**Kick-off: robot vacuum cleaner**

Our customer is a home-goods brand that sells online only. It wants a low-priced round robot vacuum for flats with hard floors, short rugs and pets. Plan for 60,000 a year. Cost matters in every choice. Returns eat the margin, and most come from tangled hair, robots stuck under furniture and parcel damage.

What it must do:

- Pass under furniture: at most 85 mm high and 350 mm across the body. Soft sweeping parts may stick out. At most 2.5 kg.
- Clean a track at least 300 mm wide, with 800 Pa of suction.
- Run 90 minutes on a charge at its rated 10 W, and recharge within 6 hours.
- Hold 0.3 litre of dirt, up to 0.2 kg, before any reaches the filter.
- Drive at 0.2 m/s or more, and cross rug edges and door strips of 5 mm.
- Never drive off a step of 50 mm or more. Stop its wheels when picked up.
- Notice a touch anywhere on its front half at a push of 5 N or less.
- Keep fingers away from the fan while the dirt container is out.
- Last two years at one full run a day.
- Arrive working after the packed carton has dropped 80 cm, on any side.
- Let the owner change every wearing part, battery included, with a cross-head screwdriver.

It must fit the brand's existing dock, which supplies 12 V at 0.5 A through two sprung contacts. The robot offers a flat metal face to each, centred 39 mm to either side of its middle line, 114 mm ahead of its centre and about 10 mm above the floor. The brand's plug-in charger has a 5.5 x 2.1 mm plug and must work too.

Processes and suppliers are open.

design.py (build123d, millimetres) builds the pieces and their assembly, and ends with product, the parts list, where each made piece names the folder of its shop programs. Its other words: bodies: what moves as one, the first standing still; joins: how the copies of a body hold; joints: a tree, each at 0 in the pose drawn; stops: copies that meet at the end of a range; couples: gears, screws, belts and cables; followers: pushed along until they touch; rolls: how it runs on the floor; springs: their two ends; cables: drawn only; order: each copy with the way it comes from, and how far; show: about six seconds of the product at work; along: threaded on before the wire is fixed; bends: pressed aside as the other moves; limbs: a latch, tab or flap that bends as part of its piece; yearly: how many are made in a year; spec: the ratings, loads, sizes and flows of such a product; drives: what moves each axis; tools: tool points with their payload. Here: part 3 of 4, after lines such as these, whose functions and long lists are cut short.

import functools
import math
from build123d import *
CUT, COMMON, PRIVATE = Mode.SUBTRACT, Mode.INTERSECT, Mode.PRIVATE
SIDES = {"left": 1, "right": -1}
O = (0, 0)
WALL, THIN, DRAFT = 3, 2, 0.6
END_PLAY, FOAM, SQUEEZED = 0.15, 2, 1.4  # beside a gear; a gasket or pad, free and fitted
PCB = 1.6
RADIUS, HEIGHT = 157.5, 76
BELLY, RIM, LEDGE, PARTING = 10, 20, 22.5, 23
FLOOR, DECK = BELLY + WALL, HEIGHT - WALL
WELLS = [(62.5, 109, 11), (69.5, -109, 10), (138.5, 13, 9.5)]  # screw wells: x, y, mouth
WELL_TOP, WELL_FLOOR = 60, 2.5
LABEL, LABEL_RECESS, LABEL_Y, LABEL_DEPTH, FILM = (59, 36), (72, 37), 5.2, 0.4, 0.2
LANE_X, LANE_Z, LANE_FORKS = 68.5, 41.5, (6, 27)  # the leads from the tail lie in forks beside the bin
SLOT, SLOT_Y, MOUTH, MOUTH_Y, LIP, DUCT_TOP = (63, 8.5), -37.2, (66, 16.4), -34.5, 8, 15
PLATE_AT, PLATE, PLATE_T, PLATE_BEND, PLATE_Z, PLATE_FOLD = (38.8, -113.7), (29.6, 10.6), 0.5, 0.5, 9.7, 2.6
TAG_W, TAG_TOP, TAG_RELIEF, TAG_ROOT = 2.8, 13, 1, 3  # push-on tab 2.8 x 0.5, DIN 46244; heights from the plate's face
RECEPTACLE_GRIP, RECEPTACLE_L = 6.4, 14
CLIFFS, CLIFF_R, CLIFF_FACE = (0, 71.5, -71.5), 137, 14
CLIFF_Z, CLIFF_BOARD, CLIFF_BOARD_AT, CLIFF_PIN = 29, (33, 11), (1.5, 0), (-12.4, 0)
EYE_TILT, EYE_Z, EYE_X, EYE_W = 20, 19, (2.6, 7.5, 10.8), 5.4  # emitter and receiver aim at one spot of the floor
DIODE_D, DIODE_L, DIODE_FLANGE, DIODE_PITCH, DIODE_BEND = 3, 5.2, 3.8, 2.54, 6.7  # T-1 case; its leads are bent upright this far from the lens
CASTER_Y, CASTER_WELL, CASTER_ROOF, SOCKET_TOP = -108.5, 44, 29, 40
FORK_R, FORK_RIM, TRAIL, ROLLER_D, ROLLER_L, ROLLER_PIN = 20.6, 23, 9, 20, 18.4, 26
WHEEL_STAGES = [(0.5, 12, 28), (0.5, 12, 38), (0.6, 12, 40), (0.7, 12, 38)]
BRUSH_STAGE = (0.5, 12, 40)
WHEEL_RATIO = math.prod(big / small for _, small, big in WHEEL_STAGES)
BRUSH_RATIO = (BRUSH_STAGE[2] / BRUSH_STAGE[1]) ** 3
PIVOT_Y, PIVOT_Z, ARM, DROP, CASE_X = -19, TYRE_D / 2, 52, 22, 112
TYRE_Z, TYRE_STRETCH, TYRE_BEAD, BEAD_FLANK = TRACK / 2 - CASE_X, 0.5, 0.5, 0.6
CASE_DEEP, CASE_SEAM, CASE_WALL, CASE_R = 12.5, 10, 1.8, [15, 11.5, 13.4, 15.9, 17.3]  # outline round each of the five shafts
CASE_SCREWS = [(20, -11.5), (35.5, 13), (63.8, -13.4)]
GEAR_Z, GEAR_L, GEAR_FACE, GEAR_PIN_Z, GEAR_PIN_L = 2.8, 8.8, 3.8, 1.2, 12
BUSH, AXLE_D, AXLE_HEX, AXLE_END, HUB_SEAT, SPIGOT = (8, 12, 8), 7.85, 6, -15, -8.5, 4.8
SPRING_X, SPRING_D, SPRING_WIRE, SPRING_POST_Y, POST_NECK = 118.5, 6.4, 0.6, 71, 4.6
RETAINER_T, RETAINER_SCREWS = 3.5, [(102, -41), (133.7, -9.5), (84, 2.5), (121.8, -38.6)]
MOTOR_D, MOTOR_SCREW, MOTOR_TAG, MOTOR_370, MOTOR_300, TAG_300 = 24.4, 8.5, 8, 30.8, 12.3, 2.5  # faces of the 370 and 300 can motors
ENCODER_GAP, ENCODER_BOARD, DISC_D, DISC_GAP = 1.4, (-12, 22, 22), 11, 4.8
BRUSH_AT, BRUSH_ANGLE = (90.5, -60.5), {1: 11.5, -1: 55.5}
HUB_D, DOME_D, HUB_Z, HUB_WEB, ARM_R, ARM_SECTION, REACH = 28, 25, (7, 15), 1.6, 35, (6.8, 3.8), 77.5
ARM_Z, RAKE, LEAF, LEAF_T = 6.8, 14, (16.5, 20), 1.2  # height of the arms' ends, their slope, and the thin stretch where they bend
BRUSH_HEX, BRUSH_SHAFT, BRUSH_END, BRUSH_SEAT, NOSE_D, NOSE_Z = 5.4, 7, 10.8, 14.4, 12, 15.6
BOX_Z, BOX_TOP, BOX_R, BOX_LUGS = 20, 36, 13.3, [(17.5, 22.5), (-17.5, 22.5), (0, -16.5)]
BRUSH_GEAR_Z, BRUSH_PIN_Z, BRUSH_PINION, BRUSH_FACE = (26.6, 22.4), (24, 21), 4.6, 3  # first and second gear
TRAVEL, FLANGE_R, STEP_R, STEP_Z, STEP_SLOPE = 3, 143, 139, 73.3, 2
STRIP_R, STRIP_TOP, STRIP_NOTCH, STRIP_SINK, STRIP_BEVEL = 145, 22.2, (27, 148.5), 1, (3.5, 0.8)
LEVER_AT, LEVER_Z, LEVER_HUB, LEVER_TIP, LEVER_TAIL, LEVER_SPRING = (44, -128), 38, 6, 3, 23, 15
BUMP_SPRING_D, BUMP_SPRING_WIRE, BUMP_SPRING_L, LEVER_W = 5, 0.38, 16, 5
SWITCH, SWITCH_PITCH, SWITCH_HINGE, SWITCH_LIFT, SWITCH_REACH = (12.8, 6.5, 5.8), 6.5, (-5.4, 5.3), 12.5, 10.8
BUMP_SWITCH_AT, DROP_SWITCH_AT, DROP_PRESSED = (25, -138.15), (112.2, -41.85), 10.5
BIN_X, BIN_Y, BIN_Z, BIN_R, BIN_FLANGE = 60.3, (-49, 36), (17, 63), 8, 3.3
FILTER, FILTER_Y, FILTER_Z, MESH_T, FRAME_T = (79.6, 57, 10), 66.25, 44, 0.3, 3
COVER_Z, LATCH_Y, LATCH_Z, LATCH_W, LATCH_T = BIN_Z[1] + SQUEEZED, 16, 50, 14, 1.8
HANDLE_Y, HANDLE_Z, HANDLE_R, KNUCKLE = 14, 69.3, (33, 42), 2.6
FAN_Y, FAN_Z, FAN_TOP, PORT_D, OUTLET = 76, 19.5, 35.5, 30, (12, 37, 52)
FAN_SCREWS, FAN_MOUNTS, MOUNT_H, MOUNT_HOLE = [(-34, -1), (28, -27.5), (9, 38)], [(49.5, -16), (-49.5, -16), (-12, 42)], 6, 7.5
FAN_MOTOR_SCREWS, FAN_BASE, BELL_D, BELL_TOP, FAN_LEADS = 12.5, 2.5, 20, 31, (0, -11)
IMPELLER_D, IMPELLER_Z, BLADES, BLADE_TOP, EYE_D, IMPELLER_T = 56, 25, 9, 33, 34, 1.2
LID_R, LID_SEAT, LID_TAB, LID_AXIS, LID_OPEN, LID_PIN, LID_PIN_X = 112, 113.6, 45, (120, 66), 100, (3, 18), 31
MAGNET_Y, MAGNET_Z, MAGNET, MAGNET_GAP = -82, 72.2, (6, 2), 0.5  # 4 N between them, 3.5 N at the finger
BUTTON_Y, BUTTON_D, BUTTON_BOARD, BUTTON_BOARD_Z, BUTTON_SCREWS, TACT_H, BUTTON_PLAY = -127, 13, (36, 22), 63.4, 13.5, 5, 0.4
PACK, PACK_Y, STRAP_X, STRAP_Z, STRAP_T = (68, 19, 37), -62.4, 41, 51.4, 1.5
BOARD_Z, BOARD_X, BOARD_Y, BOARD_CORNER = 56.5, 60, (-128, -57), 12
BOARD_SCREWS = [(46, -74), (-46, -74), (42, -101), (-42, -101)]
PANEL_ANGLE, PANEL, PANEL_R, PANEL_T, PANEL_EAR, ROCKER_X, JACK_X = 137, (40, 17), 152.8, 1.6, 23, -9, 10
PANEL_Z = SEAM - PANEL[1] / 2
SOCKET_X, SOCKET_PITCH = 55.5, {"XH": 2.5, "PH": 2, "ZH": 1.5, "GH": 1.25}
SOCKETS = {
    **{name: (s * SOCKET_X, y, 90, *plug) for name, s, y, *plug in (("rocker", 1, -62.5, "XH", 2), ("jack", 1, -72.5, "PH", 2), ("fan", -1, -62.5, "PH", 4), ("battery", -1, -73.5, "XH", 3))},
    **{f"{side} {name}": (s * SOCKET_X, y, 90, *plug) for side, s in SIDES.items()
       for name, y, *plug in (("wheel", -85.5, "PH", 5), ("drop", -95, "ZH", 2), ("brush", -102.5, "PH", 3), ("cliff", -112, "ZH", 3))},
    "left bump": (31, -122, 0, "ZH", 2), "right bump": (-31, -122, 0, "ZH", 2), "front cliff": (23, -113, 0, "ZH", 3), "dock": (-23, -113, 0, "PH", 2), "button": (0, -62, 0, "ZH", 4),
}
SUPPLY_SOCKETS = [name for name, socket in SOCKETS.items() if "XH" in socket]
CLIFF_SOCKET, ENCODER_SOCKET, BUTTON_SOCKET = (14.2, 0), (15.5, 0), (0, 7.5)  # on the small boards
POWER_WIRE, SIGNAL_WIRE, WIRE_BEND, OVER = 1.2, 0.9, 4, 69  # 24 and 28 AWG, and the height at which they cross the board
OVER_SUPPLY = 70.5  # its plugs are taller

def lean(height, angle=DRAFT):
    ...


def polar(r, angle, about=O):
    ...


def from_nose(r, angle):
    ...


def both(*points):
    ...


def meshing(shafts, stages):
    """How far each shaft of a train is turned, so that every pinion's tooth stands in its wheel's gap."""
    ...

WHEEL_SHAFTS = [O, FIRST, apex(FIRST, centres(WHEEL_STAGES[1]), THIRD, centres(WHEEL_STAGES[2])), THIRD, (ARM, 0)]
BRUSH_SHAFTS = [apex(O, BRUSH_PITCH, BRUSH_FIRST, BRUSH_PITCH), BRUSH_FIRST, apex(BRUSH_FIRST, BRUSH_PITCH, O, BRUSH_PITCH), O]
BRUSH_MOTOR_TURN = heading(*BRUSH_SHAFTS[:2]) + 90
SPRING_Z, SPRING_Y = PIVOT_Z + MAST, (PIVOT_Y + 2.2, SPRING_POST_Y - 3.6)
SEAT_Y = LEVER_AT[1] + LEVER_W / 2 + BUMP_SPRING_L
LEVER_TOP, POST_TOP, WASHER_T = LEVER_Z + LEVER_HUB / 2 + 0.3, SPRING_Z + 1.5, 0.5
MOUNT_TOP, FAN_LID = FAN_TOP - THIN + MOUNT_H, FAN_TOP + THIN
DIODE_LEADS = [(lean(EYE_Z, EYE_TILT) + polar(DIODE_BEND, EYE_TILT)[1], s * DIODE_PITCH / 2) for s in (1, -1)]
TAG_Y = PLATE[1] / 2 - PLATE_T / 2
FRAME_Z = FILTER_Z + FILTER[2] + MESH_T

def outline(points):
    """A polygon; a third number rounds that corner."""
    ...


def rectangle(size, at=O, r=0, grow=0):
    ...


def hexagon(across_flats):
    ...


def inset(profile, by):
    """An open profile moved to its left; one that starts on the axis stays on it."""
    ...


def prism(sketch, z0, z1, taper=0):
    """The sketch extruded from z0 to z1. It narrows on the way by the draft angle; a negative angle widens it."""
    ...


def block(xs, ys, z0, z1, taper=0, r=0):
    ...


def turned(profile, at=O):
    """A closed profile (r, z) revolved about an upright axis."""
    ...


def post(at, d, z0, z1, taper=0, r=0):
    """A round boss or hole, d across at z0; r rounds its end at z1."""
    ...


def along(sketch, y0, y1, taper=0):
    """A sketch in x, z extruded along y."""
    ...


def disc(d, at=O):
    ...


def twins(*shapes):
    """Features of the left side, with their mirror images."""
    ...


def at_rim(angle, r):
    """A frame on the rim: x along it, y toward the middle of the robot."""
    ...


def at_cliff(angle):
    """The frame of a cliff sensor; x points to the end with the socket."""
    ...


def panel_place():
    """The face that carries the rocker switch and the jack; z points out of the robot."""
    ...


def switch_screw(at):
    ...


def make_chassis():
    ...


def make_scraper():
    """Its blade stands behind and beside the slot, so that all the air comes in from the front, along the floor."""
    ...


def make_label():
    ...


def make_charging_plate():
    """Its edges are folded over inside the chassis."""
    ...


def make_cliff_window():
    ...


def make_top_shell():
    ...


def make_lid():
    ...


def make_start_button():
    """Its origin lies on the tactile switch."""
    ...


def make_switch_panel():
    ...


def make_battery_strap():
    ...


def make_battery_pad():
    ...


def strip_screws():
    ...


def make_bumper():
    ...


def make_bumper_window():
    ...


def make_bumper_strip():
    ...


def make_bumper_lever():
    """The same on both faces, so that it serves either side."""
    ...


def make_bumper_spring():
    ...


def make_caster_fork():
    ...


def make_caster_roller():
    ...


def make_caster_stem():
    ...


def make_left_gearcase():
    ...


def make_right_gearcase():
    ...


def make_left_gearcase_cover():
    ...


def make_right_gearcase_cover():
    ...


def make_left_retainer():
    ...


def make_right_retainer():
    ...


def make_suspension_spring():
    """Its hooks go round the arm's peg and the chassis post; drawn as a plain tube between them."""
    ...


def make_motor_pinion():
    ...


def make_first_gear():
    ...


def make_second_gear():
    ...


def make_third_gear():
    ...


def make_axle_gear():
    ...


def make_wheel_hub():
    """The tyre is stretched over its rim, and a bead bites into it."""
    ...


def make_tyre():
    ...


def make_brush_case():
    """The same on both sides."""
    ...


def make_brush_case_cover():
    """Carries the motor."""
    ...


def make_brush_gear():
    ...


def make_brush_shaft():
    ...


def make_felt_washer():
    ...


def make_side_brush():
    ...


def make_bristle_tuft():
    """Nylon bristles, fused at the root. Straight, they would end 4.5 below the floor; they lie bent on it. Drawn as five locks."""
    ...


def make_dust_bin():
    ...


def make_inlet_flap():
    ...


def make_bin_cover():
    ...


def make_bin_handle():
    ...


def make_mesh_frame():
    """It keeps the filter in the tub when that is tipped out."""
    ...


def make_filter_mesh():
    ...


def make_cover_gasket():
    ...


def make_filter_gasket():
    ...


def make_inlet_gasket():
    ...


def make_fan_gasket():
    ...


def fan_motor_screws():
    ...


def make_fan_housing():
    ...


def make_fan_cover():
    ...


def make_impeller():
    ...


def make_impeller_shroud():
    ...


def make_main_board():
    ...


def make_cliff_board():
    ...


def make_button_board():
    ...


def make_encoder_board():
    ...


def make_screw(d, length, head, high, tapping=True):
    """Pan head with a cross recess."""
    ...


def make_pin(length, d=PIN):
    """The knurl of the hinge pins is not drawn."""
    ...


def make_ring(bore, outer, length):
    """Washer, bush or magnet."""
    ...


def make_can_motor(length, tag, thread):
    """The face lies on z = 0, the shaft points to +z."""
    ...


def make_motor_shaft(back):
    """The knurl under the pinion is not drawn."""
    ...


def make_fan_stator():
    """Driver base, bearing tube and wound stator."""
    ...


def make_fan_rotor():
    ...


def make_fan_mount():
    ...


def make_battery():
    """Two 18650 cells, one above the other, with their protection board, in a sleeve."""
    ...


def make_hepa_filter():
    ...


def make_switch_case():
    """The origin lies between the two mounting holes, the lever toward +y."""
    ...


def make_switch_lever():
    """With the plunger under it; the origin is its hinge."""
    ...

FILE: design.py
def make_rocker_housing():
    with BuildPart() as housing:
        add([prism(rectangle((15, 10.5), r=1), 0, 1.5), prism(rectangle((13.2, 8.2)), -10.5, 0)])
        add(twins(along(outline([(6.55, -PANEL_T + 0.2), (7.2, -PANEL_T - 0.4), (6.55, -7)]), -1.9, 1.9)))  # snap wedges
        add([block((x - 0.4, x + 0.4), (-1.4, 1.4), -16.5, -10.5) for x in (0, 5)])
        add([prism(rectangle((11.2, 6.8)), -4, 2), along(disc(1.3, (0, 0.75)), -3.85, 3.85)], mode=CUT)
    return housing.part


def make_rocker():
    with BuildPart() as rocker:
        add(along(outline([(0, 1.05), (5.2, 2.1), (5.2, -2), (-5.2, -2), (-5.2, 2.1)]), -3.25, 3.25))
        add(along(disc(10.9), -4, 4), mode=COMMON)
        add(along(disc(1.2), -3.8, 3.8))
    return rocker.part


def make_jack():
    with BuildPart() as jack:
        add(turned([(0, -13), (3.25, -13), (3.25, -8), (4, -8), (4, 0), (5, 0), (5, 2, 0.5), (2.85, 2), (2.85, -7.5), (1, -7.5), (1, 0.5), (0, 0.5)]))
    return jack.part


def make_jack_nut():
    with BuildPart() as nut:
        add(prism(hexagon(13), 0, 4))
        add(post(O, 8, 0, 4), mode=CUT)
    return nut.part


def make_diode():
    """Emitter or receiver, with its leads formed. The origin lies on the floor, where it aims."""
    r, flange = DIODE_D / 2, DIODE_FLANGE / 2
    lens, knee = (lean(EYE_Z, EYE_TILT), EYE_Z), (DIODE_LEADS[0][0], EYE_Z + polar(DIODE_BEND, EYE_TILT)[0])
    lead = [polar(DIODE_L - 1, 90 - EYE_TILT, lens), knee, (knee[0], CLIFF_Z + PCB + 1)]
    with BuildPart() as diode:
        add(Location((lens[0], 0, EYE_Z), (0, EYE_TILT, 0)) * turned([(0, 0), (r, 0, r - 0.05), (r, DIODE_L - 1), (flange, DIODE_L - 1), (flange, DIODE_L), (0, DIODE_L)]))
        add([along(outline([*inset(lead, -0.25), *inset(lead, 0.25)[::-1]]), y - 0.25, y + 0.25) for _, y in DIODE_LEADS])
    return diode.part


def make_receptacle():
    """Its rolled edges grip the tab; the lead is crimped in its barrel."""
    with BuildPart() as receptacle:
        add([prism(rectangle((TAG_W + 1, PLATE_T + 1.2), r=0.6), 0, RECEPTACLE_GRIP + 1), post(O, 2, RECEPTACLE_GRIP + 1, RECEPTACLE_L)])
        add(prism(rectangle((TAG_W + 0.1, PLATE_T)), 0, RECEPTACLE_GRIP), mode=CUT)
    return receptacle.part


def make_tact_body():
    with BuildPart() as body:
        add([prism(rectangle((6, 6)), 0, 3.5), *[block((-4.5, 4.5), (y - 0.35, y + 0.35), 0, 0.3) for y in (2.25, -2.25)]])
        add(post(O, 3.6, 1.75, 3.5), mode=CUT)
    return body.part


def make_tact_plunger():
    with BuildPart() as plunger:
        add(post(O, 3.5, 2, TACT_H))
    return plunger.part


# ---------------------------------------------------------------- places


def spot(at, z, turn=0, flip=False):
    return Location((*at[:2], z), (0, 0, turn)) * Rotation(180 * flip, 0, 0)


def on_arm(s, at=O, z=0, turn=0, flip=False):
    return Plane((s * CASE_X, PIVOT_Y, PIVOT_Z), x_dir=(0, 1, 0), z_dir=(s, 0, 0)).location * spot((at[0], s * at[1]), z, s * turn, flip)


def in_box(s, at=O, z=0, turn=0, flip=False):
    return spot((s * BRUSH_AT[0], BRUSH_AT[1]), 0, 180) * spot(at, z, turn, flip)


def in_fan(at=O, z=0, flip=False):
    return spot((at[0], at[1] + FAN_Y), z, 0, flip)


def lying(x, y, z, way):
    """A part whose z points along x, or along y if way is 0."""
    return Location((x, y, z), (0, 90 * way, 0) if way else (-90, 0, 0))


def brush_turns(s):
    turns = meshing(BRUSH_SHAFTS, [BRUSH_STAGE] * 3)
    lacking = BRUSH_ANGLE[s] - 180 - turns[-1]
    return [t + lacking * (-BRUSH_STAGE[2] / BRUSH_STAGE[1]) ** (3 - k) for k, t in enumerate(turns)]


def bump_switch(s):
    return Location((s * BUMP_SWITCH_AT[0], BUMP_SWITCH_AT[1], LEVER_Z), (0, 180 * (s > 0), 0))


def drop_switch(s):
    return Location((s * DROP_SWITCH_AT[0], DROP_SWITCH_AT[1], PIVOT_Z + RETAINER_T + SWITCH[2] / 2), (0, 180 * (s < 0), 0))


def on_tag(s):
    return spot((s * PLATE_AT[0], PLATE_AT[1] + TAG_Y), PLATE_Z + TAG_TOP - RECEPTACLE_GRIP)


def xyz(place):
    return [round(v, 3) for v in place.position]


WHEEL_TURNS = meshing(WHEEL_SHAFTS, WHEEL_STAGES)
BOTH = tuple(SIDES.values())
BRUSH_GEAR_L = BRUSH_FACE + BRUSH_PINION

if __name__ == "__main__":
    screw, long_screw, small_screw = make_screw(2.9, 9.5, 5.5, 2.4), make_screw(2.9, 13, 5.5, 2.4), make_screw(2.2, 6.5, 4.2, 1.8)
    case_screw, diode = make_screw(2.2, 9.5, 4.2, 1.8), make_diode()
    m2, m3 = make_screw(2, 4, 4, 1.6, False), make_screw(3, 5, 5.6, 2.4, False)
    switch_fixing = make_screw(2, 10, 3.8, 1.66)
    pin, washer, magnet = make_pin(GEAR_PIN_L), make_ring(2.7, 6, WASHER_T), make_ring(0, *MAGNET)
    pinion, brush_gear, tuft = make_motor_pinion(), make_brush_gear(), make_bristle_tuft()
    switch_case, switch_lever, cliff_window, cliff_board = make_switch_case(), make_switch_lever(), make_cliff_window(), make_cliff_board()
    fan_mount, hinge_pin = make_fan_mount(), make_pin(*LID_PIN[::-1])

    def pair(piece, place):
        return [place(s) * piece for s in BOTH]

    assembly = Compound(children=[
        Location() * make_chassis(),  # Chassis-1
        spot((0, LABEL_Y), BELLY + LABEL_DEPTH - FILM) * make_label(),  # Rating label-1
        *pair(make_charging_plate(), lambda s: spot((s * PLATE_AT[0], PLATE_AT[1]), PLATE_Z)),  # Charging plate
        *pair(make_receptacle(), on_tag),  # Plate receptacle
        Location() * make_scraper(),  # Scraper-1
        *[at_rim(a, CLIFF_R) * spot(O, CLIFF_FACE) * cliff_window for a in CLIFFS],  # Cliff window
        *[at_cliff(a) * spot(O, CLIFF_Z) * cliff_board for a in CLIFFS],  # Cliff sensor board
        *[at_cliff(a) * spot(O, 0, 180) * diode for a in CLIFFS],  # Cliff emitter
        *[at_cliff(a) * diode for a in CLIFFS],  # Cliff receiver
        *[at_rim(a, CLIFF_R) * spot(O, CLIFF_Z + PCB) * small_screw for a in CLIFFS],  # Cliff board screw

        spot((0, CASTER_Y), 0) * make_caster_fork(),  # Caster fork-1
        lying(0, CASTER_Y - TRAIL, ROLLER_D / 2, 1) * make_caster_roller(),  # Caster roller-1
        lying(-ROLLER_PIN / 2, CASTER_Y - TRAIL, ROLLER_D / 2, 1) * make_pin(ROLLER_PIN),  # Caster pin-1
        spot((0, CASTER_Y), SOCKET_TOP + 0.4) * make_caster_stem(),  # Caster stem-1

        on_arm(1) * make_left_gearcase(),  # Left gearcase-1
        on_arm(-1) * make_right_gearcase(),  # Right gearcase-1
        on_arm(1) * make_left_gearcase_cover(),  # Left gearcase cover-1
        on_arm(-1) * make_right_gearcase_cover(),  # Right gearcase cover-1
        *[on_arm(s, at, CASE_DEEP + THIN - 0.9) * case_screw for s in BOTH for at in CASE_SCREWS],  # Gearcase screw
        *pair(make_ring(*BUSH), lambda s: on_arm(s, (ARM, 0), -BUSH[2])),  # Axle bush
        *pair(make_can_motor(MOTOR_370, 3.6, 3), lambda s: on_arm(s, turn=90)),  # Wheel motor
        *pair(make_motor_shaft(MOTOR_370 + DISC_GAP + 2), on_arm),  # Wheel motor shaft
        *[on_arm(s, (0, v * MOTOR_SCREW), THIN) * m3 for s in BOTH for v in BOTH],  # Wheel motor screw
        *pair(make_encoder_board(), lambda s: on_arm(s, O, -MOTOR_370 - ENCODER_GAP, 90, True)),  # Encoder board
        *pair(make_ring(1.96, DISC_D, 2), lambda s: on_arm(s, O, -MOTOR_370 - DISC_GAP - 2)),  # Encoder magnet
        *[on_arm(s, O, GEAR_Z) * pinion for s in BOTH],  # Motor pinion
        *[on_arm(s, at, GEAR_PIN_Z) * pin for s in BOTH for at in WHEEL_SHAFTS[1:4]],  # Gear pin
        *pair(make_first_gear(), lambda s: on_arm(s, WHEEL_SHAFTS[1], GEAR_Z, WHEEL_TURNS[1])),  # First gear
        *pair(make_second_gear(), lambda s: on_arm(s, WHEEL_SHAFTS[2], GEAR_Z + GEAR_L, WHEEL_TURNS[2], True)),  # Second gear
        *pair(make_third_gear(), lambda s: on_arm(s, WHEEL_SHAFTS[3], GEAR_Z, WHEEL_TURNS[3])),  # Third gear
        *pair(make_axle_gear(), lambda s: on_arm(s, (ARM, 0), 0, WHEEL_TURNS[4])),  # Axle gear
        *pair(make_wheel_hub(), lambda s: on_arm(s, (ARM, 0), 0, WHEEL_TURNS[4])),  # Wheel hub
        *pair(make_tyre(), lambda s: on_arm(s, (ARM, 0), TYRE_Z)),  # Tyre
        *pair(screw, lambda s: on_arm(s, (ARM, 0), AXLE_END - THIN, 0, True)),  # Wheel screw
        Location() * make_left_retainer(),  # Left pivot retainer-1
        Location() * make_right_retainer(),  # Right pivot retainer-1
        *[spot((s * x, y), PIVOT_Z + RETAINER_T) * screw for s in BOTH for x, y in RETAINER_SCREWS],  # Retainer screw
        *pair(switch_case, drop_switch),  # Drop switch
        *pair(switch_lever, lambda s: drop_switch(s) * spot(SWITCH_HINGE, 0, SWITCH_LIFT - DROP_PRESSED)),  # Drop switch lever
        *[spot(at, PIVOT_Z + RETAINER_T + SWITCH[2]) * switch_fixing for at in both(switch_screw(DROP_SWITCH_AT))],  # Switch screw
        *pair(make_suspension_spring(), lambda s: lying(s * SPRING_X, SPRING_Y[0], SPRING_Z, 0)),  # Suspension spring
        *[spot(at, POST_TOP) * washer for at in both((SPRING_X, SPRING_POST_Y))],  # Post washer
        *[spot(at, POST_TOP + WASHER_T) * small_screw for at in both((SPRING_X, SPRING_POST_Y))],  # Post screw

        *pair(make_brush_case(), in_box),  # Brush gearcase
        *pair(make_brush_case_cover(), in_box),  # Brush gearcase cover
        *[in_box(s, at, BOX_TOP + THIN) * long_screw for s in BOTH for at in BOX_LUGS],  # Brush drive screw
        *pair(make_can_motor(MOTOR_300, TAG_300, 2), lambda s: in_box(s, BRUSH_SHAFTS[0], BOX_TOP + THIN, BRUSH_MOTOR_TURN, True)),  # Brush motor
        *pair(make_motor_shaft(MOTOR_300), lambda s: in_box(s, BRUSH_SHAFTS[0], BOX_TOP + THIN, 0, True)),  # Brush motor shaft
        *[in_box(s, polar(v * MOTOR_SCREW, BRUSH_MOTOR_TURN, BRUSH_SHAFTS[0]), BOX_TOP, 0, True) * m2 for s in BOTH for v in BOTH],  # Brush motor screw
        *[in_box(s, BRUSH_SHAFTS[0], BOX_TOP - 0.8, brush_turns(s)[0], True) * pinion for s in BOTH],  # Motor pinion
        *[in_box(s, BRUSH_SHAFTS[k + 1], BRUSH_PIN_Z[k]) * pin for s in BOTH for k in (0, 1)],  # Gear pin
        *[in_box(s, BRUSH_SHAFTS[k + 1], BRUSH_GEAR_Z[k] + BRUSH_GEAR_L, brush_turns(s)[k + 1], True) * brush_gear for s in BOTH for k in (0, 1)],  # Brush gear
        *pair(make_brush_shaft(), lambda s: in_box(s, turn=brush_turns(s)[3])),  # Brush shaft gear
        *pair(make_felt_washer(), lambda s: in_box(s, z=NOSE_Z - 1)),  # Felt washer
        *pair(make_side_brush(), lambda s: in_box(s, turn=brush_turns(s)[3])),  # Side brush
        *[in_box(s, turn=brush_turns(s)[3] + 120 * k) * tuft for s in BOTH for k in range(3)],  # Bristle tuft
        *pair(small_screw, lambda s: in_box(s, O, BRUSH_END - HUB_WEB, 0, True)),  # Brush screw

        in_fan() * make_fan_housing(),  # Fan housing-1
        in_fan() * make_fan_stator(),  # Fan motor-1
        in_fan() * make_fan_rotor(),  # Fan motor rotor-1
        *[in_fan(at, FAN_Z, True) * m2 for at in fan_motor_screws()],  # Fan motor screw
        in_fan() * make_impeller(),  # Impeller-1
        in_fan(z=BLADE_TOP) * make_impeller_shroud(),  # Impeller shroud-1
        in_fan() * make_fan_cover(),  # Fan cover-1
        *[in_fan(at, FAN_LID) * small_screw for at in FAN_SCREWS],  # Fan cover screw
        *[in_fan(at, FAN_TOP - THIN) * fan_mount for at in FAN_MOUNTS],  # Fan mount
        *[in_fan(at, MOUNT_TOP) * washer for at in FAN_MOUNTS],  # Fan mount washer
        *[in_fan(at, MOUNT_TOP + WASHER_T) * small_screw for at in FAN_MOUNTS],  # Fan mount screw
        in_fan(z=FAN_LID) * make_fan_gasket(),  # Fan gasket-1
        spot((0, SLOT_Y), DUCT_TOP) * make_inlet_gasket(),  # Inlet gasket-1

        Location() * make_dust_bin(),  # Dust bin-1
        Location() * make_inlet_flap(),  # Inlet flap-1
        spot(O, FILTER_Z - SQUEEZED) * make_filter_gasket(),  # Filter gasket-1
        spot((0, FILTER_Y), FILTER_Z) * make_hepa_filter(),  # HEPA filter-1
        spot((0, FILTER_Y), FILTER_Z + FILTER[2]) * make_filter_mesh(),  # Prefilter mesh-1
        spot((0, FILTER_Y), FRAME_Z) * make_mesh_frame(),  # Prefilter frame-1
        Location() * make_bin_cover(),  # Bin cover-1
        spot(O, COVER_Z - FOAM) * make_cover_gasket(),  # Bin cover gasket-1
        spot((0, HANDLE_Y), HANDLE_Z) * make_bin_handle(),  # Bin handle-1
        *pair(pin, lambda s: lying(s * (HANDLE_R[0] - 4.3), HANDLE_Y, HANDLE_Z, s)),  # Handle pin

        panel_place() * make_switch_panel(),  # Switch panel-1
        panel_place() * spot((ROCKER_X, 0), 0) * make_rocker_housing(),  # Power switch-1
        panel_place() * Location((ROCKER_X, 0, 0.75), (0, -11, 0)) * make_rocker(),  # Power switch rocker-1
        panel_place() * spot((JACK_X, 0), 0) * make_jack(),  # Charging jack-1
        panel_place() * spot((JACK_X, 0), -PANEL_T - 4) * make_jack_nut(),  # Jack nut-1
        spot((0, PACK_Y), FLOOR) * make_battery(),  # Battery pack-1
        spot((0, PACK_Y), STRAP_Z - FOAM) * make_battery_pad(),  # Battery pad-1
        spot((0, PACK_Y), STRAP_Z) * make_battery_strap(),  # Battery strap-1
        *pair(small_screw, lambda s: spot((s * STRAP_X, PACK_Y), STRAP_Z + STRAP_T)),  # Strap screw
        spot(O, BOARD_Z) * make_main_board(),  # Main board-1
        *[spot(at, BOARD_Z + PCB) * screw for at in BOARD_SCREWS],  # Main board screw

        *pair(make_bumper_lever(), lambda s: Location((s * LEVER_AT[0], LEVER_AT[1], LEVER_Z), (0, 180 * (s < 0), 0))),  # Bumper lever
        *pair(make_bumper_spring(), lambda s: lying(s * (LEVER_AT[0] + LEVER_SPRING), SEAT_Y - BUMP_SPRING_L, LEVER_Z, 0)),  # Bumper spring
        *[spot(at, LEVER_TOP) * washer for at in both(LEVER_AT)],  # Post washer
        *[spot(at, LEVER_TOP + WASHER_T) * small_screw for at in both(LEVER_AT)],  # Post screw
        *pair(switch_case, bump_switch),  # Bump switch
        *pair(switch_lever, lambda s: bump_switch(s) * spot(SWITCH_HINGE, 0, SWITCH_LIFT)),  # Bump switch lever
        *[spot(at, LEVER_Z + SWITCH[2] / 2) * switch_fixing for at in both(switch_screw(BUMP_SWITCH_AT))],  # Switch screw
        Location() * make_bumper(),  # Bumper-1
        Location() * make_bumper_window(),  # Bumper window-1
        Location() * make_bumper_strip(),  # Bumper strip-1
        *[spot(at, RIM + STRIP_SINK, 0, True) * small_screw for at in strip_screws()],  # Strip screw

        Location() * make_top_shell(),  # Top shell-1
        *[spot(at, WELL_TOP - WELL_FLOOR, 0, True) * screw for at in both(*WELLS)],  # Shell screw
        Location() * make_lid(),  # Lid-1
        *pair(hinge_pin, lambda s: lying(s * LID_PIN_X, *LID_AXIS, s)),  # Lid pin
        *[spot((0, MAGNET_Y), z) * magnet for z in (MAGNET_Z - MAGNET_GAP - MAGNET[1], MAGNET_Z)],  # Catch magnet
        spot((0, BUTTON_Y), BUTTON_BOARD_Z + PCB + TACT_H) * make_start_button(),  # Start button-1
        spot((0, BUTTON_Y), BUTTON_BOARD_Z) * make_button_board(),  # Button board-1
        spot((0, BUTTON_Y), BUTTON_BOARD_Z + PCB) * make_tact_body(),  # Tactile switch-1
        spot((0, BUTTON_Y), BUTTON_BOARD_Z + PCB) * make_tact_plunger(),  # Tactile switch plunger-1
        *[spot(at, BUTTON_BOARD_Z, 0, True) * small_screw for at in both((BUTTON_SCREWS, BUTTON_Y))],  # Button board screw
    ])


# ---------------------------------------------------------------- product

UP, DOWN, AHEAD, BACK = [0, 0, 1], [0, 0, -1], [0, -1, 0], [0, 1, 0]
BLACK, GLOSS, NATURAL, ACETAL = "#17171a plastic", "#101013 plastic", "white plastic", "acetal (POM)"
WHEEL_MOTOR = "brushed DC motor 370, 7.4 V, 6000 rpm, with a knurled shaft end, and a rear shaft for the encoder"
BRUSH_MOTOR = "flat brushed DC motor RF-300, 7.4 V, 6000 rpm, with a knurled shaft end and solder tags"
FAN_MOTOR = "brushless fan motor 20 mm, 7.4 V 5 W, 14000 rpm, with driver, Hall sensor and two ball bearings"
MICROSWITCH = "subminiature microswitch with lever, 13 x 6, 3 A"
ROCKER = "miniature snap-in rocker switch KCD11, 15 x 10.5, single pole, 3 A"
TACT = "gull-wing tactile switch, 6 mm square, 5 mm high, 1.6 N"


def made(folder, material, finish, **more):
    return {"folder": folder, "material": material, "finish": finish, **more}


def bought(name, material, finish, grams, **more):
    return {"bought": name, "material": material, "finish": finish, "grams": grams, **more}


def tapped(d, pitch, places, z0, z1):
    return [{"male": False, "d": d, "pitch": pitch, "from": [*at, z0], "to": [*at, z1]} for at in places]


def copies(piece, first, count=1):
    return [f"{piece}-{first + k}" for k in range(count)]


def put(names, way=None, travel=0):
    step = {"put": [names] if isinstance(names, str) else names}
    return {**step, "from": list(way), "travel": travel} if way else step


def geared(rated, peak, rpm, ratio, efficiency):
    """What a motor gives behind its gears: N m, and degrees a second."""
    return {"rated": round(rated * ratio * efficiency, 3), "peak": round(peak * ratio * efficiency, 2), "speed": round(6 * rpm / ratio)}


def hinge(name, on, at, axis, **more):
    return {"name": name, "type": "hinge", "on": on, "moves": name, "at": list(at), "axis": list(axis), **more}


pieces = {
    "Chassis": made("chassis", "ABS", BLACK),
    "Top shell": made("top_shell", "ABS", GLOSS),
    "Lid": made("lid", "ABS", GLOSS),
    "Bumper": made("bumper", "ABS", BLACK),
    "Bumper strip": made("bumper_strip", "ABS", BLACK),
    "Bumper window": made("bumper_window", "PC", "#2a1418 plastic"),
    "Bumper lever": made("bumper_lever", ACETAL, NATURAL),
    "Bumper spring": made("bumper_spring", "stainless steel 304", "stainless steel"),
    "Rating label": made("rating_label", "PET", "#b4bbc7 plastic"),
    "Charging plate": made("charging_plate", "brass C260", "nickel", set=True),
    "Scraper": made("scraper", "silicone", "#2c2c2e rubber"),
    "Cliff window": made("cliff_window", "PC", "#2b2930 plastic"),
    "Caster fork": made("caster_fork", ACETAL, BLACK),
    "Caster roller": made("caster_roller", "PA6", "#232326 plastic"),
    "Caster stem": made("caster_stem", "cold-heading steel C10C", "zinc steel"),
    "Left gearcase": made("left_gearcase", "ABS", GLOSS),
    "Right gearcase": made("right_gearcase", "ABS", GLOSS),
    "Left gearcase cover": made("left_gearcase_cover", "ABS", GLOSS),
    "Right gearcase cover": made("right_gearcase_cover", "ABS", GLOSS),
    "Left pivot retainer": made("left_retainer", "ABS", BLACK),
    "Right pivot retainer": made("right_retainer", "ABS", BLACK),
    "Motor pinion": made("motor_pinion", ACETAL, NATURAL),
    "First gear": made("first_gear", ACETAL, NATURAL),
    "Second gear": made("second_gear", ACETAL, NATURAL),
    "Third gear": made("third_gear", ACETAL, NATURAL),
    "Axle gear": made("axle_gear", ACETAL, NATURAL),
    "Wheel hub": made("wheel_hub", "ABS", BLACK),
    "Tyre": made("tyre", "TPE", "#2c2c2e rubber"),
    "Suspension spring": made("suspension_spring", "spring steel", "blackened steel"),
    "Brush gearcase": made("brush_case", "PA6", BLACK),
    "Brush gearcase cover": made("brush_case_cover", "PA6", BLACK),
    "Brush gear": made("brush_gear", ACETAL, NATURAL),
    "Brush shaft gear": made("brush_shaft", ACETAL, NATURAL),
    "Felt washer": made("felt_washer", "felt", "dark grey felt"),
    "Side brush": made("side_brush", "PP", GLOSS),
    "Fan housing": made("fan_housing", "ABS", BLACK),
    "Fan cover": made("fan_cover", "ABS", BLACK),
    "Impeller": made("impeller", "ABS", "grey plastic"),
    "Impeller shroud": made("impeller_shroud", "ABS", "grey plastic"),
    "Fan gasket": made("fan_gasket", "foam", "dark grey foam"),
    "Inlet gasket": made("inlet_gasket", "foam", "dark grey foam"),
    "Dust bin": made("dust_bin", "ABS", "clear"),
    "Bin cover": made("bin_cover", "ABS", "clear"),
    "Bin cover gasket": made("cover_gasket", "foam", "dark grey foam"),
    "Filter gasket": made("filter_gasket", "foam", "dark grey foam"),
    "Bin handle": made("bin_handle", "ABS", "dark grey plastic"),
    "Inlet flap": made("inlet_flap", "silicone", "black rubber"),
    "Prefilter frame": made("mesh_frame", "ABS", "dark grey plastic"),
    "Prefilter mesh": made("filter_mesh", "fabric", "light grey fabric"),
    "Switch panel": made("switch_panel", "ABS", BLACK),
    "Start button": made("start_button", "PC", "light grey plastic"),
    "Battery strap": made("battery_strap", "stainless steel 304", "stainless steel"),
    "Battery pad": made("battery_pad", "foam", "dark grey foam"),
    "Main board": made("main_board", "FR4", "green"),
    "Cliff sensor board": made("cliff_board", "FR4", "green"),
    "Encoder board": made("encoder_board", "FR4", "green"),

    "Button board": made("button_board", "FR4", "green"),
    "Wheel motor": bought(WHEEL_MOTOR, "steel", "zinc steel", 50, threads=tapped(3, 0.5, both((MOTOR_SCREW, 0)), 0, -3)),
    "Wheel motor shaft": bought(WHEEL_MOTOR, "steel", "steel", 1.1),
    "Encoder magnet": bought("encoder magnet disc 11 x 2 x 2, rubber-bonded ferrite, 8 poles", "ferrite", "dark grey plastic", 0.7),
    "Brush motor": bought(BRUSH_MOTOR, "steel", "zinc steel", 21.6, threads=tapped(2, 0.4, both((MOTOR_SCREW, 0)), 0, -3)),
    "Brush motor shaft": bought(BRUSH_MOTOR, "steel", "steel", 0.5),
    "Fan motor": bought(FAN_MOTOR, "steel", "zinc steel", 18, threads=tapped(2, 0.4, fan_motor_screws(), FAN_Z + THIN, FAN_Z + THIN + FAN_BASE)),
    "Fan motor rotor": bought(FAN_MOTOR, "steel", "zinc steel", 6),
    "Fan mount": bought("rubber grommet 10.5 x 6, bore 4.7, for a 7.5 mm hole", "rubber", "black rubber", 0.4),
    "Axle bush": bought("sintered bronze bush 8 x 12 x 8", "sintered bronze", "bronze", 3.4),
    "Bristle tuft": bought("tuft of nylon bristles, 50 long", "PA6", "#c9c6c2 plastic", 0.4, flexible=True),
    "HEPA filter": bought("pleated HEPA filter element 80 x 57 x 10", "paper", "white paper", 9),
    "Battery pack": bought("lithium-ion battery pack 2S1P 18650, 7.4 V 2.5 Ah, with protection board and thermistor", "steel", "#2a62c4 plastic", 98),
    "Drop switch": bought(MICROSWITCH, "pbt", "black plastic", 0.5),
    "Drop switch lever": bought(MICROSWITCH, "stainless steel 301", "stainless steel", 0.1),
    "Bump switch": bought(MICROSWITCH, "pbt", "black plastic", 0.5),
    "Bump switch lever": bought(MICROSWITCH, "stainless steel 301", "stainless steel", 0.1),
    "Power switch": bought(ROCKER, "pa66", "black plastic", 1.4),
    "Power switch rocker": bought(ROCKER, "pa66", "black plastic", 0.5),
    "Tactile switch": bought(TACT, "pa6", "black plastic", 0.25),
    "Tactile switch plunger": bought(TACT, "pom", "grey plastic", 0.03),
    "Cliff emitter": bought("infrared LED 3 mm, 940 nm, 20 mA, half angle 20 degrees", "epoxy", "#2a2a3a plastic", 0.15),
    "Cliff receiver": bought("phototransistor 3 mm SFH309, half angle 12 degrees", "epoxy", "clear", 0.15),
    "Plate receptacle": bought("push-on spring clip receptacle 2.8 x 0.5, DIN 46247, for crimping", "brass", "tin", 0.25),
    "Charging jack": {"bought": "JACK 5.5x2.1"},
    "Jack nut": {"bought": "ISO4035 M8x1"},
    "Catch magnet": {"bought": f"MAGNET {MAGNET[0]}x{MAGNET[1]}"},
    **{f"{use} washer": {"bought": "ISO7089 M2.5"} for use in ("Post", "Fan mount")},
    "Caster pin": {"bought": f"ISO2338 2x{ROLLER_PIN}"},
    "Gear pin": {"bought": f"ISO2338 2x{GEAR_PIN_L}"},
    "Lid pin": bought(f"hinge pin {LID_PIN[0]} x {LID_PIN[1]}, knurled at one end", "steel", "zinc steel", 1),
    "Handle pin": bought(f"hinge pin 2 x {GEAR_PIN_L}, knurled at one end", "steel", "zinc steel", 0.3),
    "Wheel motor screw": {"bought": "ISO7045 M3x5"},  # the motor screws have a nylon patch against shaking loose
    "Brush drive screw": {"bought": "TAPPING 2.9x13"},
    "Switch screw": {"bought": "TAPPING 2x10"},
    "Gearcase screw": {"bought": "TAPPING 2.2x9.5"},
    **{f"{use} motor screw": {"bought": "ISO7045 M2x4"} for use in ("Brush", "Fan")},
    "Shell screw": {"bought": "TAPPING 2.9x9.5", "finish": "blackened steel"},
    "Brush screw": {"bought": "TAPPING 2.2x6.5", "finish": "blackened steel"},
    **{f"{use} screw": {"bought": "TAPPING 2.9x9.5"} for use in ("Wheel", "Retainer", "Main board")},
    **{f"{use} screw": {"bought": "TAPPING 2.2x6.5"} for use in ("Strip", "Post", "Cliff board", "Fan cover", "Fan mount", "Strap", "Button board")},
}

PANEL_OUT = [*from_nose(1, PANEL_ANGLE), 0]
BIN_COPIES = ["Dust bin-1", "Inlet flap-1", "Filter gasket-1", "HEPA filter-1", "Prefilter mesh-1", "Prefilter frame-1", "Bin cover-1", "Bin cover gasket-1", *copies("Handle pin", 1, 2)]

bodies = {
    "frame": ["Chassis-1"],
    "caster": ["Caster fork-1", "Caster stem-1", "Caster pin-1"],
    "caster roller": ["Caster roller-1"],
    "impeller": ["Impeller-1", "Impeller shroud-1", "Fan motor rotor-1"],
    "bumper": ["Bumper-1", "Bumper window-1", "Bumper strip-1", *copies("Strip screw", 1, 6)],
    "lid": ["Lid-1", "Catch magnet-2", *copies("Lid pin", 1, 2)],
    "bin": BIN_COPIES,
    "bin handle": ["Bin handle-1"],
    "start button": ["Start button-1", "Tactile switch plunger-1"],
    "power switch": ["Power switch rocker-1"],
}
joints = [
    hinge("caster", "frame", (0, CASTER_Y, CASTER_ROOF), UP),
    hinge("caster roller", "caster", (0, CASTER_Y - TRAIL, ROLLER_D / 2), (1, 0, 0)),
    hinge("impeller", "frame", (0, FAN_Y, IMPELLER_Z), UP),
    {"name": "bumper", "type": "slide", "on": "frame", "moves": "bumper", "at": [0, -RADIUS, LEDGE], "axis": BACK, "range": [0, TRAVEL]},  # it also yaws and sways in its guides
    hinge("lid", "frame", (0, *LID_AXIS), (-1, 0, 0), range=[0, LID_OPEN], holds_by="hand"),  # two magnets keep it shut; open, it leans past its hinge
    {"name": "bin", "type": "slide", "on": "frame", "moves": "bin", "at": [0, 0, BIN_Z[0]], "axis": UP, "range": [0, 62], "comes_out": True, "holds_by": "hand",
     "after": {"lid": LID_OPEN}},  # the shut lid keeps it down
    hinge("bin handle", "bin", (0, HANDLE_Y, HANDLE_Z), (-1, 0, 0), range=[0, 180], holds_by="hand", after={"lid": LID_OPEN}),
    {"name": "start button", "type": "slide", "on": "frame", "moves": "start button", "at": [0, BUTTON_Y, HEIGHT], "axis": DOWN, "range": [0, 0.25], "holds_by": ["Tactile switch plunger-1", "Tactile switch-1"]},
    hinge("power switch", "frame", xyz(panel_place() * spot((ROCKER_X, 0), 0.75)), UP, range=[0, 22], holds_by=["Power switch rocker-1", "Power switch-1"]),
]
joins = [
    ["Rating label-1", "Chassis-1", "glue"], ["Inlet gasket-1", "Chassis-1", "glue"],
    *[[pane, "Chassis-1", "glue"] for pane in copies("Cliff window", 1, 3)],
    *[[f"Cliff {diode}-{n}", f"Cliff sensor board-{n}", "solder"] for diode in ("emitter", "receiver") for n in (1, 2, 3)],
    ["Scraper-1", "Chassis-1", "snap"], ["Prefilter frame-1", "Dust bin-1", "snap"],
    ["Caster stem-1", "Caster fork-1", "press"], ["Caster pin-1", "Caster fork-1", "snap"],
    ["Impeller-1", "Fan motor rotor-1", "glue"], ["Fan gasket-1", "Fan cover-1", "glue"],
    ["Impeller shroud-1", "Impeller-1", "weld"],  # by ultrasound; the ridges that melt are not drawn
    ["Inlet flap-1", "Dust bin-1", "press"], ["Filter gasket-1", "Dust bin-1", "glue"], ["Prefilter mesh-1", "Prefilter frame-1", "glue"],
    ["Bin cover gasket-1", "Bin cover-1", "glue"], ["Bin cover-1", "Dust bin-1", "snap"],
    ["Power switch-1", "Switch panel-1", "snap"], ["Battery pad-1", "Battery strap-1", "glue"], ["Bumper window-1", "Bumper-1", "glue"],
    ["Catch magnet-1", "Top shell-1", "glue"], ["Catch magnet-2", "Lid-1", "glue"], ["Tactile switch-1", "Button board-1", "solder"],
]
stops = [
    {"joint": "bumper", "at": 0, "between": ["Bumper strip-1", "Chassis-1"]},
    {"joint": "bumper", "at": TRAVEL, "between": ["Bumper strip-1", "Chassis-1"]},
    {"joint": "lid", "at": 0, "between": ["Lid-1", "Top shell-1"]},
    {"joint": "lid", "at": LID_OPEN, "between": ["Lid-1", "Top shell-1"]},
    {"joint": "bin", "at": 0, "between": ["Dust bin-1", "Chassis-1"]},
]
drives = [{"joint": "impeller", "by": ["Fan motor-1", "Fan motor rotor-1"], "rated": 0.0025, "peak": 0.006, "speed": 81000}]
couples, followers, springs, drive_steps, bumper_steps, brush_steps = [], [], [], [], [], []

for n, (side, s) in enumerate(SIDES.items(), 1):
    outboard, inboard = (s, 0, 0), (-s, 0, 0)
    arm, wheel, brush, lever = f"{side} arm", f"{side} wheel", f"{side} brush", f"{side} bumper lever"
    case, cover, keeper = (f"{side.title()} {piece}-1" for piece in ("gearcase", "gearcase cover", "pivot retainer"))
    one = lambda *names: [f"{name}-{n}" for name in names]
    some = lambda name, count, skip=0: copies(name, skip + count * (n - 1) + 1, count)

    # Wheel module: motor, four spur stages and wheel on a sprung arm
    train = one("Motor pinion", "First gear", "Second gear", "Third gear", "Axle gear")
    shafts = [f"{side} wheel rotor", *[f"{side} wheel gear {k}" for k in (1, 2, 3)], wheel]
    bodies[arm] = [case, cover, *one("Axle bush", "Wheel motor", "Encoder board"), *some("Gearcase screw", 3), *some("Wheel motor screw", 2), *some("Gear pin", 3)]
    bodies.update({shaft: [gear] for shaft, gear in zip(shafts, train)})
    bodies[shafts[0]] += one("Wheel motor shaft", "Encoder magnet")
    bodies[wheel] += one("Wheel hub", "Tyre", "Wheel screw")
    joints.append(hinge(arm, "frame", xyz(on_arm(s)), (-1, 0, 0), range=[0, DROP], lifted=True))
    joints += [hinge(shaft, arm, xyz(on_arm(s, at, GEAR_Z)), (1, 0, 0)) for shaft, at in zip(shafts, WHEEL_SHAFTS)]
    couples += [{"follows": shafts[k], "drive": shafts[k + 1], "ratio": -big / small, "between": train[k:k + 2]} for k, (_, small, big) in reversed(list(enumerate(WHEEL_STAGES)))]
    drives.append({"joint": wheel, "by": one("Wheel motor", "Wheel motor shaft"), **geared(0.0021, 0.0058, 5450, WHEEL_RATIO, 0.67)})
    stops += [{"joint": arm, "at": 0, "between": [cover, "Top shell-1"]}, {"joint": arm, "at": DROP, "between": [case, keeper]}]
    springs.append({"copy": f"Suspension spring-{n}", "from": [arm, [s * SPRING_X, SPRING_Y[0], SPRING_Z]], "to": ["frame", [s * SPRING_X, SPRING_Y[1], SPRING_Z]]})
    joins += [[*one("Axle bush"), case, "press"], [*one("Motor pinion", "Wheel motor shaft"), "press"], [*one("Encoder magnet", "Wheel motor shaft"), "press"],
              [*one("Encoder board", "Wheel motor"), "solder"], [*one("Tyre", "Wheel hub"), "press"]]
    bodies[f"{side} drop switch"] = one("Drop switch lever")
    joints.append(hinge(f"{side} drop switch", "frame", xyz(drop_switch(s) * spot(SWITCH_HINGE, 0)), (0, 0, -s), range=[-DROP_PRESSED, 1.5]))
    followers.append({"joint": f"{side} drop switch", "between": [*one("Drop switch lever"), case], "toward": -1})
    drive_steps += [
        {"group": f"{side} wheel", "steps": [put(one("Wheel hub")), put(one("Tyre"), inboard, 25)]},
        {"group": f"{side} wheel module", "steps": [
            put(case), put(one("Axle bush"), inboard, 15), put(one("Wheel motor", "Wheel motor shaft"), inboard, 45), put(some("Wheel motor screw", 2), outboard, 20),
            put(train[0], outboard, 15), put(some("Gear pin", 3), outboard, 15), put([train[1], train[3]], outboard, 15), put(train[2], outboard, 15), put(train[4], outboard, 35),
            put(cover, outboard, 15), put(some("Gearcase screw", 3), outboard, 15), put(f"@{side} wheel", inboard, 25), put(one("Wheel screw"), inboard, 15),
            put(one("Encoder board"), inboard, 12), put(one("Encoder magnet"), inboard, 8)]},
        put(f"@{side} wheel module", UP, 75),
        {"group": f"{side} retainer", "steps": [put(keeper), put(one("Drop switch", "Drop switch lever"), UP, 10), put(one("Switch screw"), UP, 15)]},
        put(f"@{side} retainer", UP, 40), put(some("Retainer screw", len(RETAINER_SCREWS)), UP, 40),
        put(one("Suspension spring"), UP, 15), put(one("Post washer"), UP, 10), put(one("Post screw"), UP, 15),
    ]

    # Side brush: motor and three spur stages
    train = [f"Motor pinion-{n + 2}", *some("Brush gear", 2), f"Brush shaft gear-{n}"]
    shafts = [f"{side} brush rotor", f"{side} brush gear 1", f"{side} brush gear 2", brush]
    bodies.update({shaft: [gear] for shaft, gear in zip(shafts, train)})
    bodies[shafts[0]] += one("Brush motor shaft")
    bodies[brush] += [*one("Side brush", "Brush screw"), *some("Bristle tuft", 3)]
    joints += [hinge(shaft, "frame", xyz(in_box(s, at, BOX_Z)), (0, 0, -s)) for shaft, at in zip(shafts, BRUSH_SHAFTS)]
    couples += [{"follows": shafts[k], "drive": shafts[k + 1], "ratio": -BRUSH_STAGE[2] / BRUSH_STAGE[1], "between": train[k:k + 2]} for k in (2, 1, 0)]
    drives.append({"joint": brush, "by": one("Brush motor", "Brush motor shaft"), **geared(0.00075, 0.0022, 4550, BRUSH_RATIO, 0.75)})
    joins += [[train[0], *one("Brush motor shaft"), "press"], [*one("Felt washer", "Brush gearcase"), "glue"], *[[t, *one("Side brush"), "overmould"] for t in some("Bristle tuft", 3)]]
    drive_steps += [
        {"group": f"{side} brush motor", "steps": [
            put(one("Brush gearcase cover")), put(one("Brush motor", "Brush motor shaft"), UP, 15), put(some("Brush motor screw", 2), DOWN, 18), put(train[0], DOWN, 15)]},
        put(one("Brush gearcase"), UP, 50), put(train[3], UP, 55), put(some("Gear pin", 2, 6), UP, 40), put(train[2], UP, 40), put(train[1], UP, 40),
        put(f"@{side} brush motor", UP, 40), put(some("Brush drive screw", 3), UP, 35), put(one("Felt washer"), DOWN, 20),
    ]
    brush_steps += [  # the tufts are laid into the brush's mould
        {"group": f"{side} brush", "steps": [put(one("Side brush")), *[put(t, (*polar(1, BRUSH_ANGLE[s] + 120 * k), -lean(1, RAKE)), 10) for k, t in enumerate(some("Bristle tuft", 3))]]},
        put(f"@{side} brush", DOWN, 25), put(one("Brush screw"), DOWN, 15),
    ]

    # Bumper lever, its spring and its switch
    bodies[lever], bodies[f"{side} bump switch"] = one("Bumper lever"), one("Bump switch lever")
    joints += [hinge(lever, "frame", (s * LEVER_AT[0], LEVER_AT[1], LEVER_Z), (0, 0, s), range=[0, 5.2]),
               hinge(f"{side} bump switch", "frame", xyz(bump_switch(s) * spot(SWITCH_HINGE, 0)), (0, 0, s), range=[0, 12])]
    followers += [{"joint": lever, "between": [*one("Bumper lever"), "Bumper-1"], "toward": -1},
                  {"joint": f"{side} bump switch", "between": one("Bump switch lever", "Bumper lever"), "toward": -1}]
    seat = s * (LEVER_AT[0] + LEVER_SPRING)
    springs.append({"copy": f"Bumper spring-{n}", "from": [lever, [seat, SEAT_Y - BUMP_SPRING_L, LEVER_Z]], "to": ["frame", [seat, SEAT_Y, LEVER_Z]]})
    joins.append([*one("Charging plate"), "Chassis-1", "stake"])  # its two edges are folded over
    joins += [[*one("Plate receptacle", "Charging plate"), "clamp"], [*one("Lid pin"), "Lid-1", "press"], [*one("Handle pin"), "Bin cover-1", "press"]]
    bumper_steps += [
        put(one("Bump switch", "Bump switch lever"), UP, 30), put(f"Switch screw-{n + 2}", UP, 35),
        {"group": lever, "steps": [put(one("Bumper lever")), put(one("Bumper spring"), BACK, 6)]},
        put(f"@{lever}", UP, 30), put(f"Post washer-{n + 2}", UP, 25), put(f"Post screw-{n + 2}", UP, 35),
    ]

order = [  # each lead is plugged in with its part, before the top goes on
    put("Chassis-1"), put(copies("Charging plate", 1, 2), DOWN, 20), put(copies("Plate receptacle", 1, 2), UP, 35), put(copies("Cliff window", 1, 3), DOWN, 12), put("Scraper-1", DOWN, 12),
    *[step for n in (1, 2, 3) for step in (
        {"group": f"cliff sensor {n}", "steps": [put(f"Cliff sensor board-{n}"), put([f"Cliff emitter-{n}", f"Cliff receiver-{n}"], DOWN, 8)]}, put(f"@cliff sensor {n}", UP, 40))],
    put(copies("Cliff board screw", 1, 3), UP, 40),
    {"group": "roller", "steps": [put("Caster pin-1"), put("Caster roller-1", (1, 0, 0), 30)]},
    {"group": "caster", "steps": [put("Caster fork-1"), put("@roller", DOWN, 20)]},
    put("@caster", DOWN, 35), put("Caster stem-1", UP, 45),
    *drive_steps,
    {"group": "impeller", "steps": [put("Impeller-1"), put("Impeller shroud-1", UP, 5)]},
    {"group": "fan cover", "steps": [put("Fan cover-1"), put(copies("Fan mount", 1, 3), UP, 10), put("Fan gasket-1", UP, 5)]},
    {"group": "fan", "steps": [
        put("Fan housing-1"), put(["Fan motor-1", "Fan motor rotor-1"], UP, 20), put(copies("Fan motor screw", 1, 3), DOWN, 8), put("@impeller", UP, 15),
        put("@fan cover", UP, 8), put(copies("Fan cover screw", 1, 3), UP, 10)]},
    put("@fan", UP, 50), put(copies("Fan mount washer", 1, 3), UP, 25), put(copies("Fan mount screw", 1, 3), UP, 30), put("Inlet gasket-1", UP, 50),
    {"group": "panel", "steps": [
        put("Switch panel-1"), put(["Power switch-1", "Power switch rocker-1"], PANEL_OUT, 22), put("Charging jack-1", PANEL_OUT, 18), put("Jack nut-1", [-v for v in PANEL_OUT], 15)]},
    put("@panel", UP, 35),
    *bumper_steps,
    put("Battery pack-1", UP, 55),
    {"group": "strap", "steps": [put("Battery strap-1"), put("Battery pad-1", DOWN, 5)]},
    put("@strap", UP, 18), put(copies("Strap screw", 1, 2), UP, 20), put("Main board-1", UP, 12), put(copies("Main board screw", 1, 4), UP, 20),
    {"group": "prefilter", "steps": [put("Prefilter frame-1"), put("Prefilter mesh-1", DOWN, 5)]},
    {"group": "bin cover", "steps": [
        put("Bin cover-1"), put("Bin cover gasket-1", DOWN, 16), put("Bin handle-1", UP, 10), put("Handle pin-1", (1, 0, 0), 40), put("Handle pin-2", (-1, 0, 0), 40)]},
    {"group": "bin", "steps": [put("Dust bin-1"), put("Inlet flap-1", UP, 20), put("Filter gasket-1", UP, 25), put("HEPA filter-1", UP, 25), put("@prefilter", UP, 15), put("@bin cover", UP, 16)]},
    put("@bin", UP, 55),
    {"group": "lid", "steps": [put("Lid-1"), put("Catch magnet-2", DOWN, 10)]},
    {"group": "button board", "steps": [put("Button board-1"), put(["Tactile switch-1", "Tactile switch plunger-1"], UP, 5)]},
    {"group": "top", "steps": [
        put("Top shell-1"), put("Catch magnet-1", UP, 12), put("@lid", UP, 15), put("Lid pin-1", (1, 0, 0), 20), put("Lid pin-2", (-1, 0, 0), 20),
        put("Start button-1", DOWN, 30), put("@button board", DOWN, 25), put(copies("Button board screw", 1, 2), DOWN, 25)]},
    put("@top", UP, 30), put(copies("Shell screw", 1, 6), DOWN, 70),
    {"group": "bumper", "steps": [put("Bumper-1"), put("Bumper window-1", BACK, 30)]},
    put("@bumper", AHEAD, 165), put("Bumper strip-1", DOWN, 30), put(copies("Strip screw", 1, 6), DOWN, 30),
    *brush_steps,
    put("Rating label-1", DOWN, 12),
]


def wire(d, colour, corners, last_body="frame"):
    """One core along straight runs with rounded corners. Its last corner and its end may lie on a moving body."""
    corners = [Vector(p) for p in corners]
    runs = [(b - a).normalized() for a, b in zip(corners, corners[1:])]
    points = [(corners[0], runs[0])]
    for corner, before, after in zip(corners[1:], runs, runs[1:]):
        cut = lean(WIRE_BEND, before.get_angle(after) / 2)
        points += [(corner - before * cut, before), (corner + after * cut, after)]
    points.append((corners[-1], runs[-1]))
    rounded = lambda vector: [round(v, 3) for v in vector]
    return {"d": d, "finish": f"{colour} plastic", "through": [[last_body if k >= len(points) - 3 else "frame", rounded(at), rounded(way)] for k, (at, way) in enumerate(points)]}


def over(socket):
    return OVER_SUPPLY if socket in SUPPLY_SOCKETS else OVER


def lead(socket, d, colours, way, ends, approach, last_body="frame"):
    """The cores from a socket of the main board, side by side along a way, each to its own terminal. The plugs are not drawn."""
    x, y, turn, series, ways = SOCKETS[socket]
    spread = Vector(-math.copysign(1, x) if turn else 1, 1, 0) * (d + 0.15)
    cores = []
    for k, (colour, end) in enumerate(zip(colours.split(), ends)):
        rank = k - (ways - 1) / 2
        pin = Vector(*polar(rank * SOCKET_PITCH[series], turn, (x, y)), BOARD_Z + PCB)
        cores.append(wire(d, colour, [pin, (pin.X, pin.Y, over(socket)), *[Vector(p) + spread * rank for p in way], end + Vector(approach), end], last_body))
    return cores


def over_edge(socket, down_to):
    x, y, *_ = SOCKETS[socket]
    return [(math.copysign(BESIDE, x), y, z) for z in (over(socket), down_to)]


def terminals(place, *points):
    return [(place * Location(p)).position for p in points]


# Rails
#   7.4 V, 1.5 A with all drives at their rated load, 2.5 A at most: battery pack, through the 3 A fuse and the rocker switch, which cuts every drive.
#   12 V, 0.5 A: charging plates or jack, each through its own diode, to the LTC4002-8.4 charger, which works while the rocker is on.
#   It limits the charge to 0.5 A and 8.4 V by itself, trickles a flat pack, and stops by its timer or when the pack is too warm or cold.
#   The controller starts that 3-hour timer a second time.
#   3.3 V, 0.1 A: regulator on the main board, for the controller and the sensors.
# Loads and inputs, by the socket of their lead. A lead between two boards runs pin for pin.
#   wheel: motor, 0.25 A running, from a bridge of the DRV8848 that limits it to 0.55 A and shorts it to brake; Hall switch, on 7.4 V, to a controller input.
#   brush: motor, 0.1 A running, 0.3 A stalled, from an AO3400A with a shunt. The right lead is crossed, so that both brushes sweep toward the slot.
#   fan: 0.7 A to the motor's own driver; speed command and tacho to the controller.
#   cliff: emitter from a controller output.
#   drop, bump: microswitches to controller inputs. A wheel that is out while the cliff sensors see the floor is climbing, not lifted.
#   button: start switch and its lamps; the lead is looped, so that the top can lie beside the robot. battery: thermistor to the charger.
#   Two infrared emitters on the board light the way ahead; the receivers see the echo, and the robot slows to 0.08 m/s before it bumps.
INWARD, TWO, THREE = Vector(PANEL_OUT) * -8, "red black", "red yellow black"
BESIDE, LOW, HIGH = BOARD_X + 4, LANE_Z + 0.8, LANE_Z + 3
CLIFF_TERMINALS = [(0, SOCKET_PITCH["GH"] * (1 - k), 0) for k in range(3)]  # pins 1 to 3 of a cliff board: emitter, signal, ground
cables = [
    *lead("battery", POWER_WIRE, "red white black", [*over_edge("battery", 40), (-55, -83, 40)],
          terminals(Location((-26, PACK_Y - PACK[1] / 2, 40)), (-2, 0, 0), (0, 0, 0), (2, 0, 0)), (0, -11, 0)),
    *lead("rocker", POWER_WIRE, "red red", [*over_edge("rocker", HIGH), (LANE_X, -46, HIGH), (LANE_X, 42, HIGH), (76, 84, PANEL_Z)],
          terminals(panel_place(), (ROCKER_X, 0, -16.5), (ROCKER_X + 5, 0, -16.5)), INWARD),
    *lead("jack", POWER_WIRE, TWO, [*over_edge("jack", LOW), (LANE_X, -46, LOW), (LANE_X, 42, LOW), (71, 88, PANEL_Z)],
          terminals(panel_place(), (JACK_X - 2, 0, -13), (JACK_X + 2, 0, -13)), INWARD),
    *lead("fan", POWER_WIRE, "red black blue yellow", [*over_edge("fan", LOW), (-LANE_X, -46, LOW), (-LANE_X, 42, LOW), (-60, 69, FLOOR + 2.3)],
          terminals(in_fan(FAN_LEADS, FAN_Z + THIN), *[(k - 1.5, k - 1.5, 0) for k in range(4)]), (0, 0, FLOOR + 2.3 - FAN_Z - THIN)),
    *lead("dock", POWER_WIRE, TWO, [(-23, -134, OVER), (-23, -134, 49)], [terminals(on_tag(s), (0, 0, RECEPTACLE_L))[0] for s in (-1, 1)], (0, 0, 19)),
    *lead("front cliff", SIGNAL_WIRE, THREE, [(23, -133, OVER), (23, -133, 50)],
          terminals(at_cliff(0) * spot(CLIFF_SOCKET, CLIFF_Z + PCB), *CLIFF_TERMINALS), (0, 0, 19)),
    *lead("button", SIGNAL_WIRE, "red white green black", [*[(x, y, OVER - 1) for x, y in ((0, -68), (36, -68), (36, -106), (22, -106), (22, -73), (-22, -73))], (-22, -101, BUTTON_BOARD_Z - 2.3)],
          terminals(spot((0, BUTTON_Y + BUTTON_SOCKET[1]), BUTTON_BOARD_Z - 2.3), *[(SOCKET_PITCH["GH"] * (k - 1.5), 0, 0) for k in range(4)]), (0, 12, 0)),
]
for (side, s), angle in zip(SIDES.items(), CLIFFS[1:]):
    sided = lambda *points: [(s * x, y, z) for x, y, z in points]
    encoder = on_arm(s, O, -MOTOR_370 - ENCODER_GAP, 90, True) * spot(ENCODER_SOCKET, PCB + 2.4)
    motor = in_box(s, BRUSH_SHAFTS[0], BOX_TOP + THIN + MOTOR_300 + TAG_300, BRUSH_MOTOR_TURN)
    cables += [
        *lead(f"{side} wheel", SIGNAL_WIRE + 0.2, "red black orange yellow grey", sided((76, -85.5, OVER), (76, -62, OVER - 2), (76, -44, 50)),
              terminals(encoder, *[(0, SOCKET_PITCH["PH"] * (k - 2), 0) for k in range(5)]), (0, 0, 19), f"{side} arm"),
        *lead(f"{side} drop", SIGNAL_WIRE, "blue black", sided((76, -95, OVER), (94, -54, OVER - 2)), terminals(drop_switch(s), (-5.08, -4.4, 0), (0, -4.4, 0)), (0, 0, 18)),
        *lead(f"{side} brush", POWER_WIRE, TWO, sided((BESIDE + 1, -101, OVER), (72, -88, 62)), terminals(motor, (s * MOTOR_TAG, 0, 0), (-s * MOTOR_TAG, 0, 0)), (0, 0, 9)),
        *lead(f"{side} cliff", SIGNAL_WIRE, THREE, sided((68, -118, OVER), (90, -104, 64), (118, -72, 58)),
              terminals(at_cliff(angle) * spot(CLIFF_SOCKET, CLIFF_Z + PCB), *CLIFF_TERMINALS), (0, 0, 22)),
        *lead(f"{side} bump", SIGNAL_WIRE, "white black", sided((31, -135, OVER)), sorted(terminals(bump_switch(s), (-5.08, -4.4, 0), (0, -4.4, 0)), key=lambda p: p.X), (0, 0, 14)),
    ]
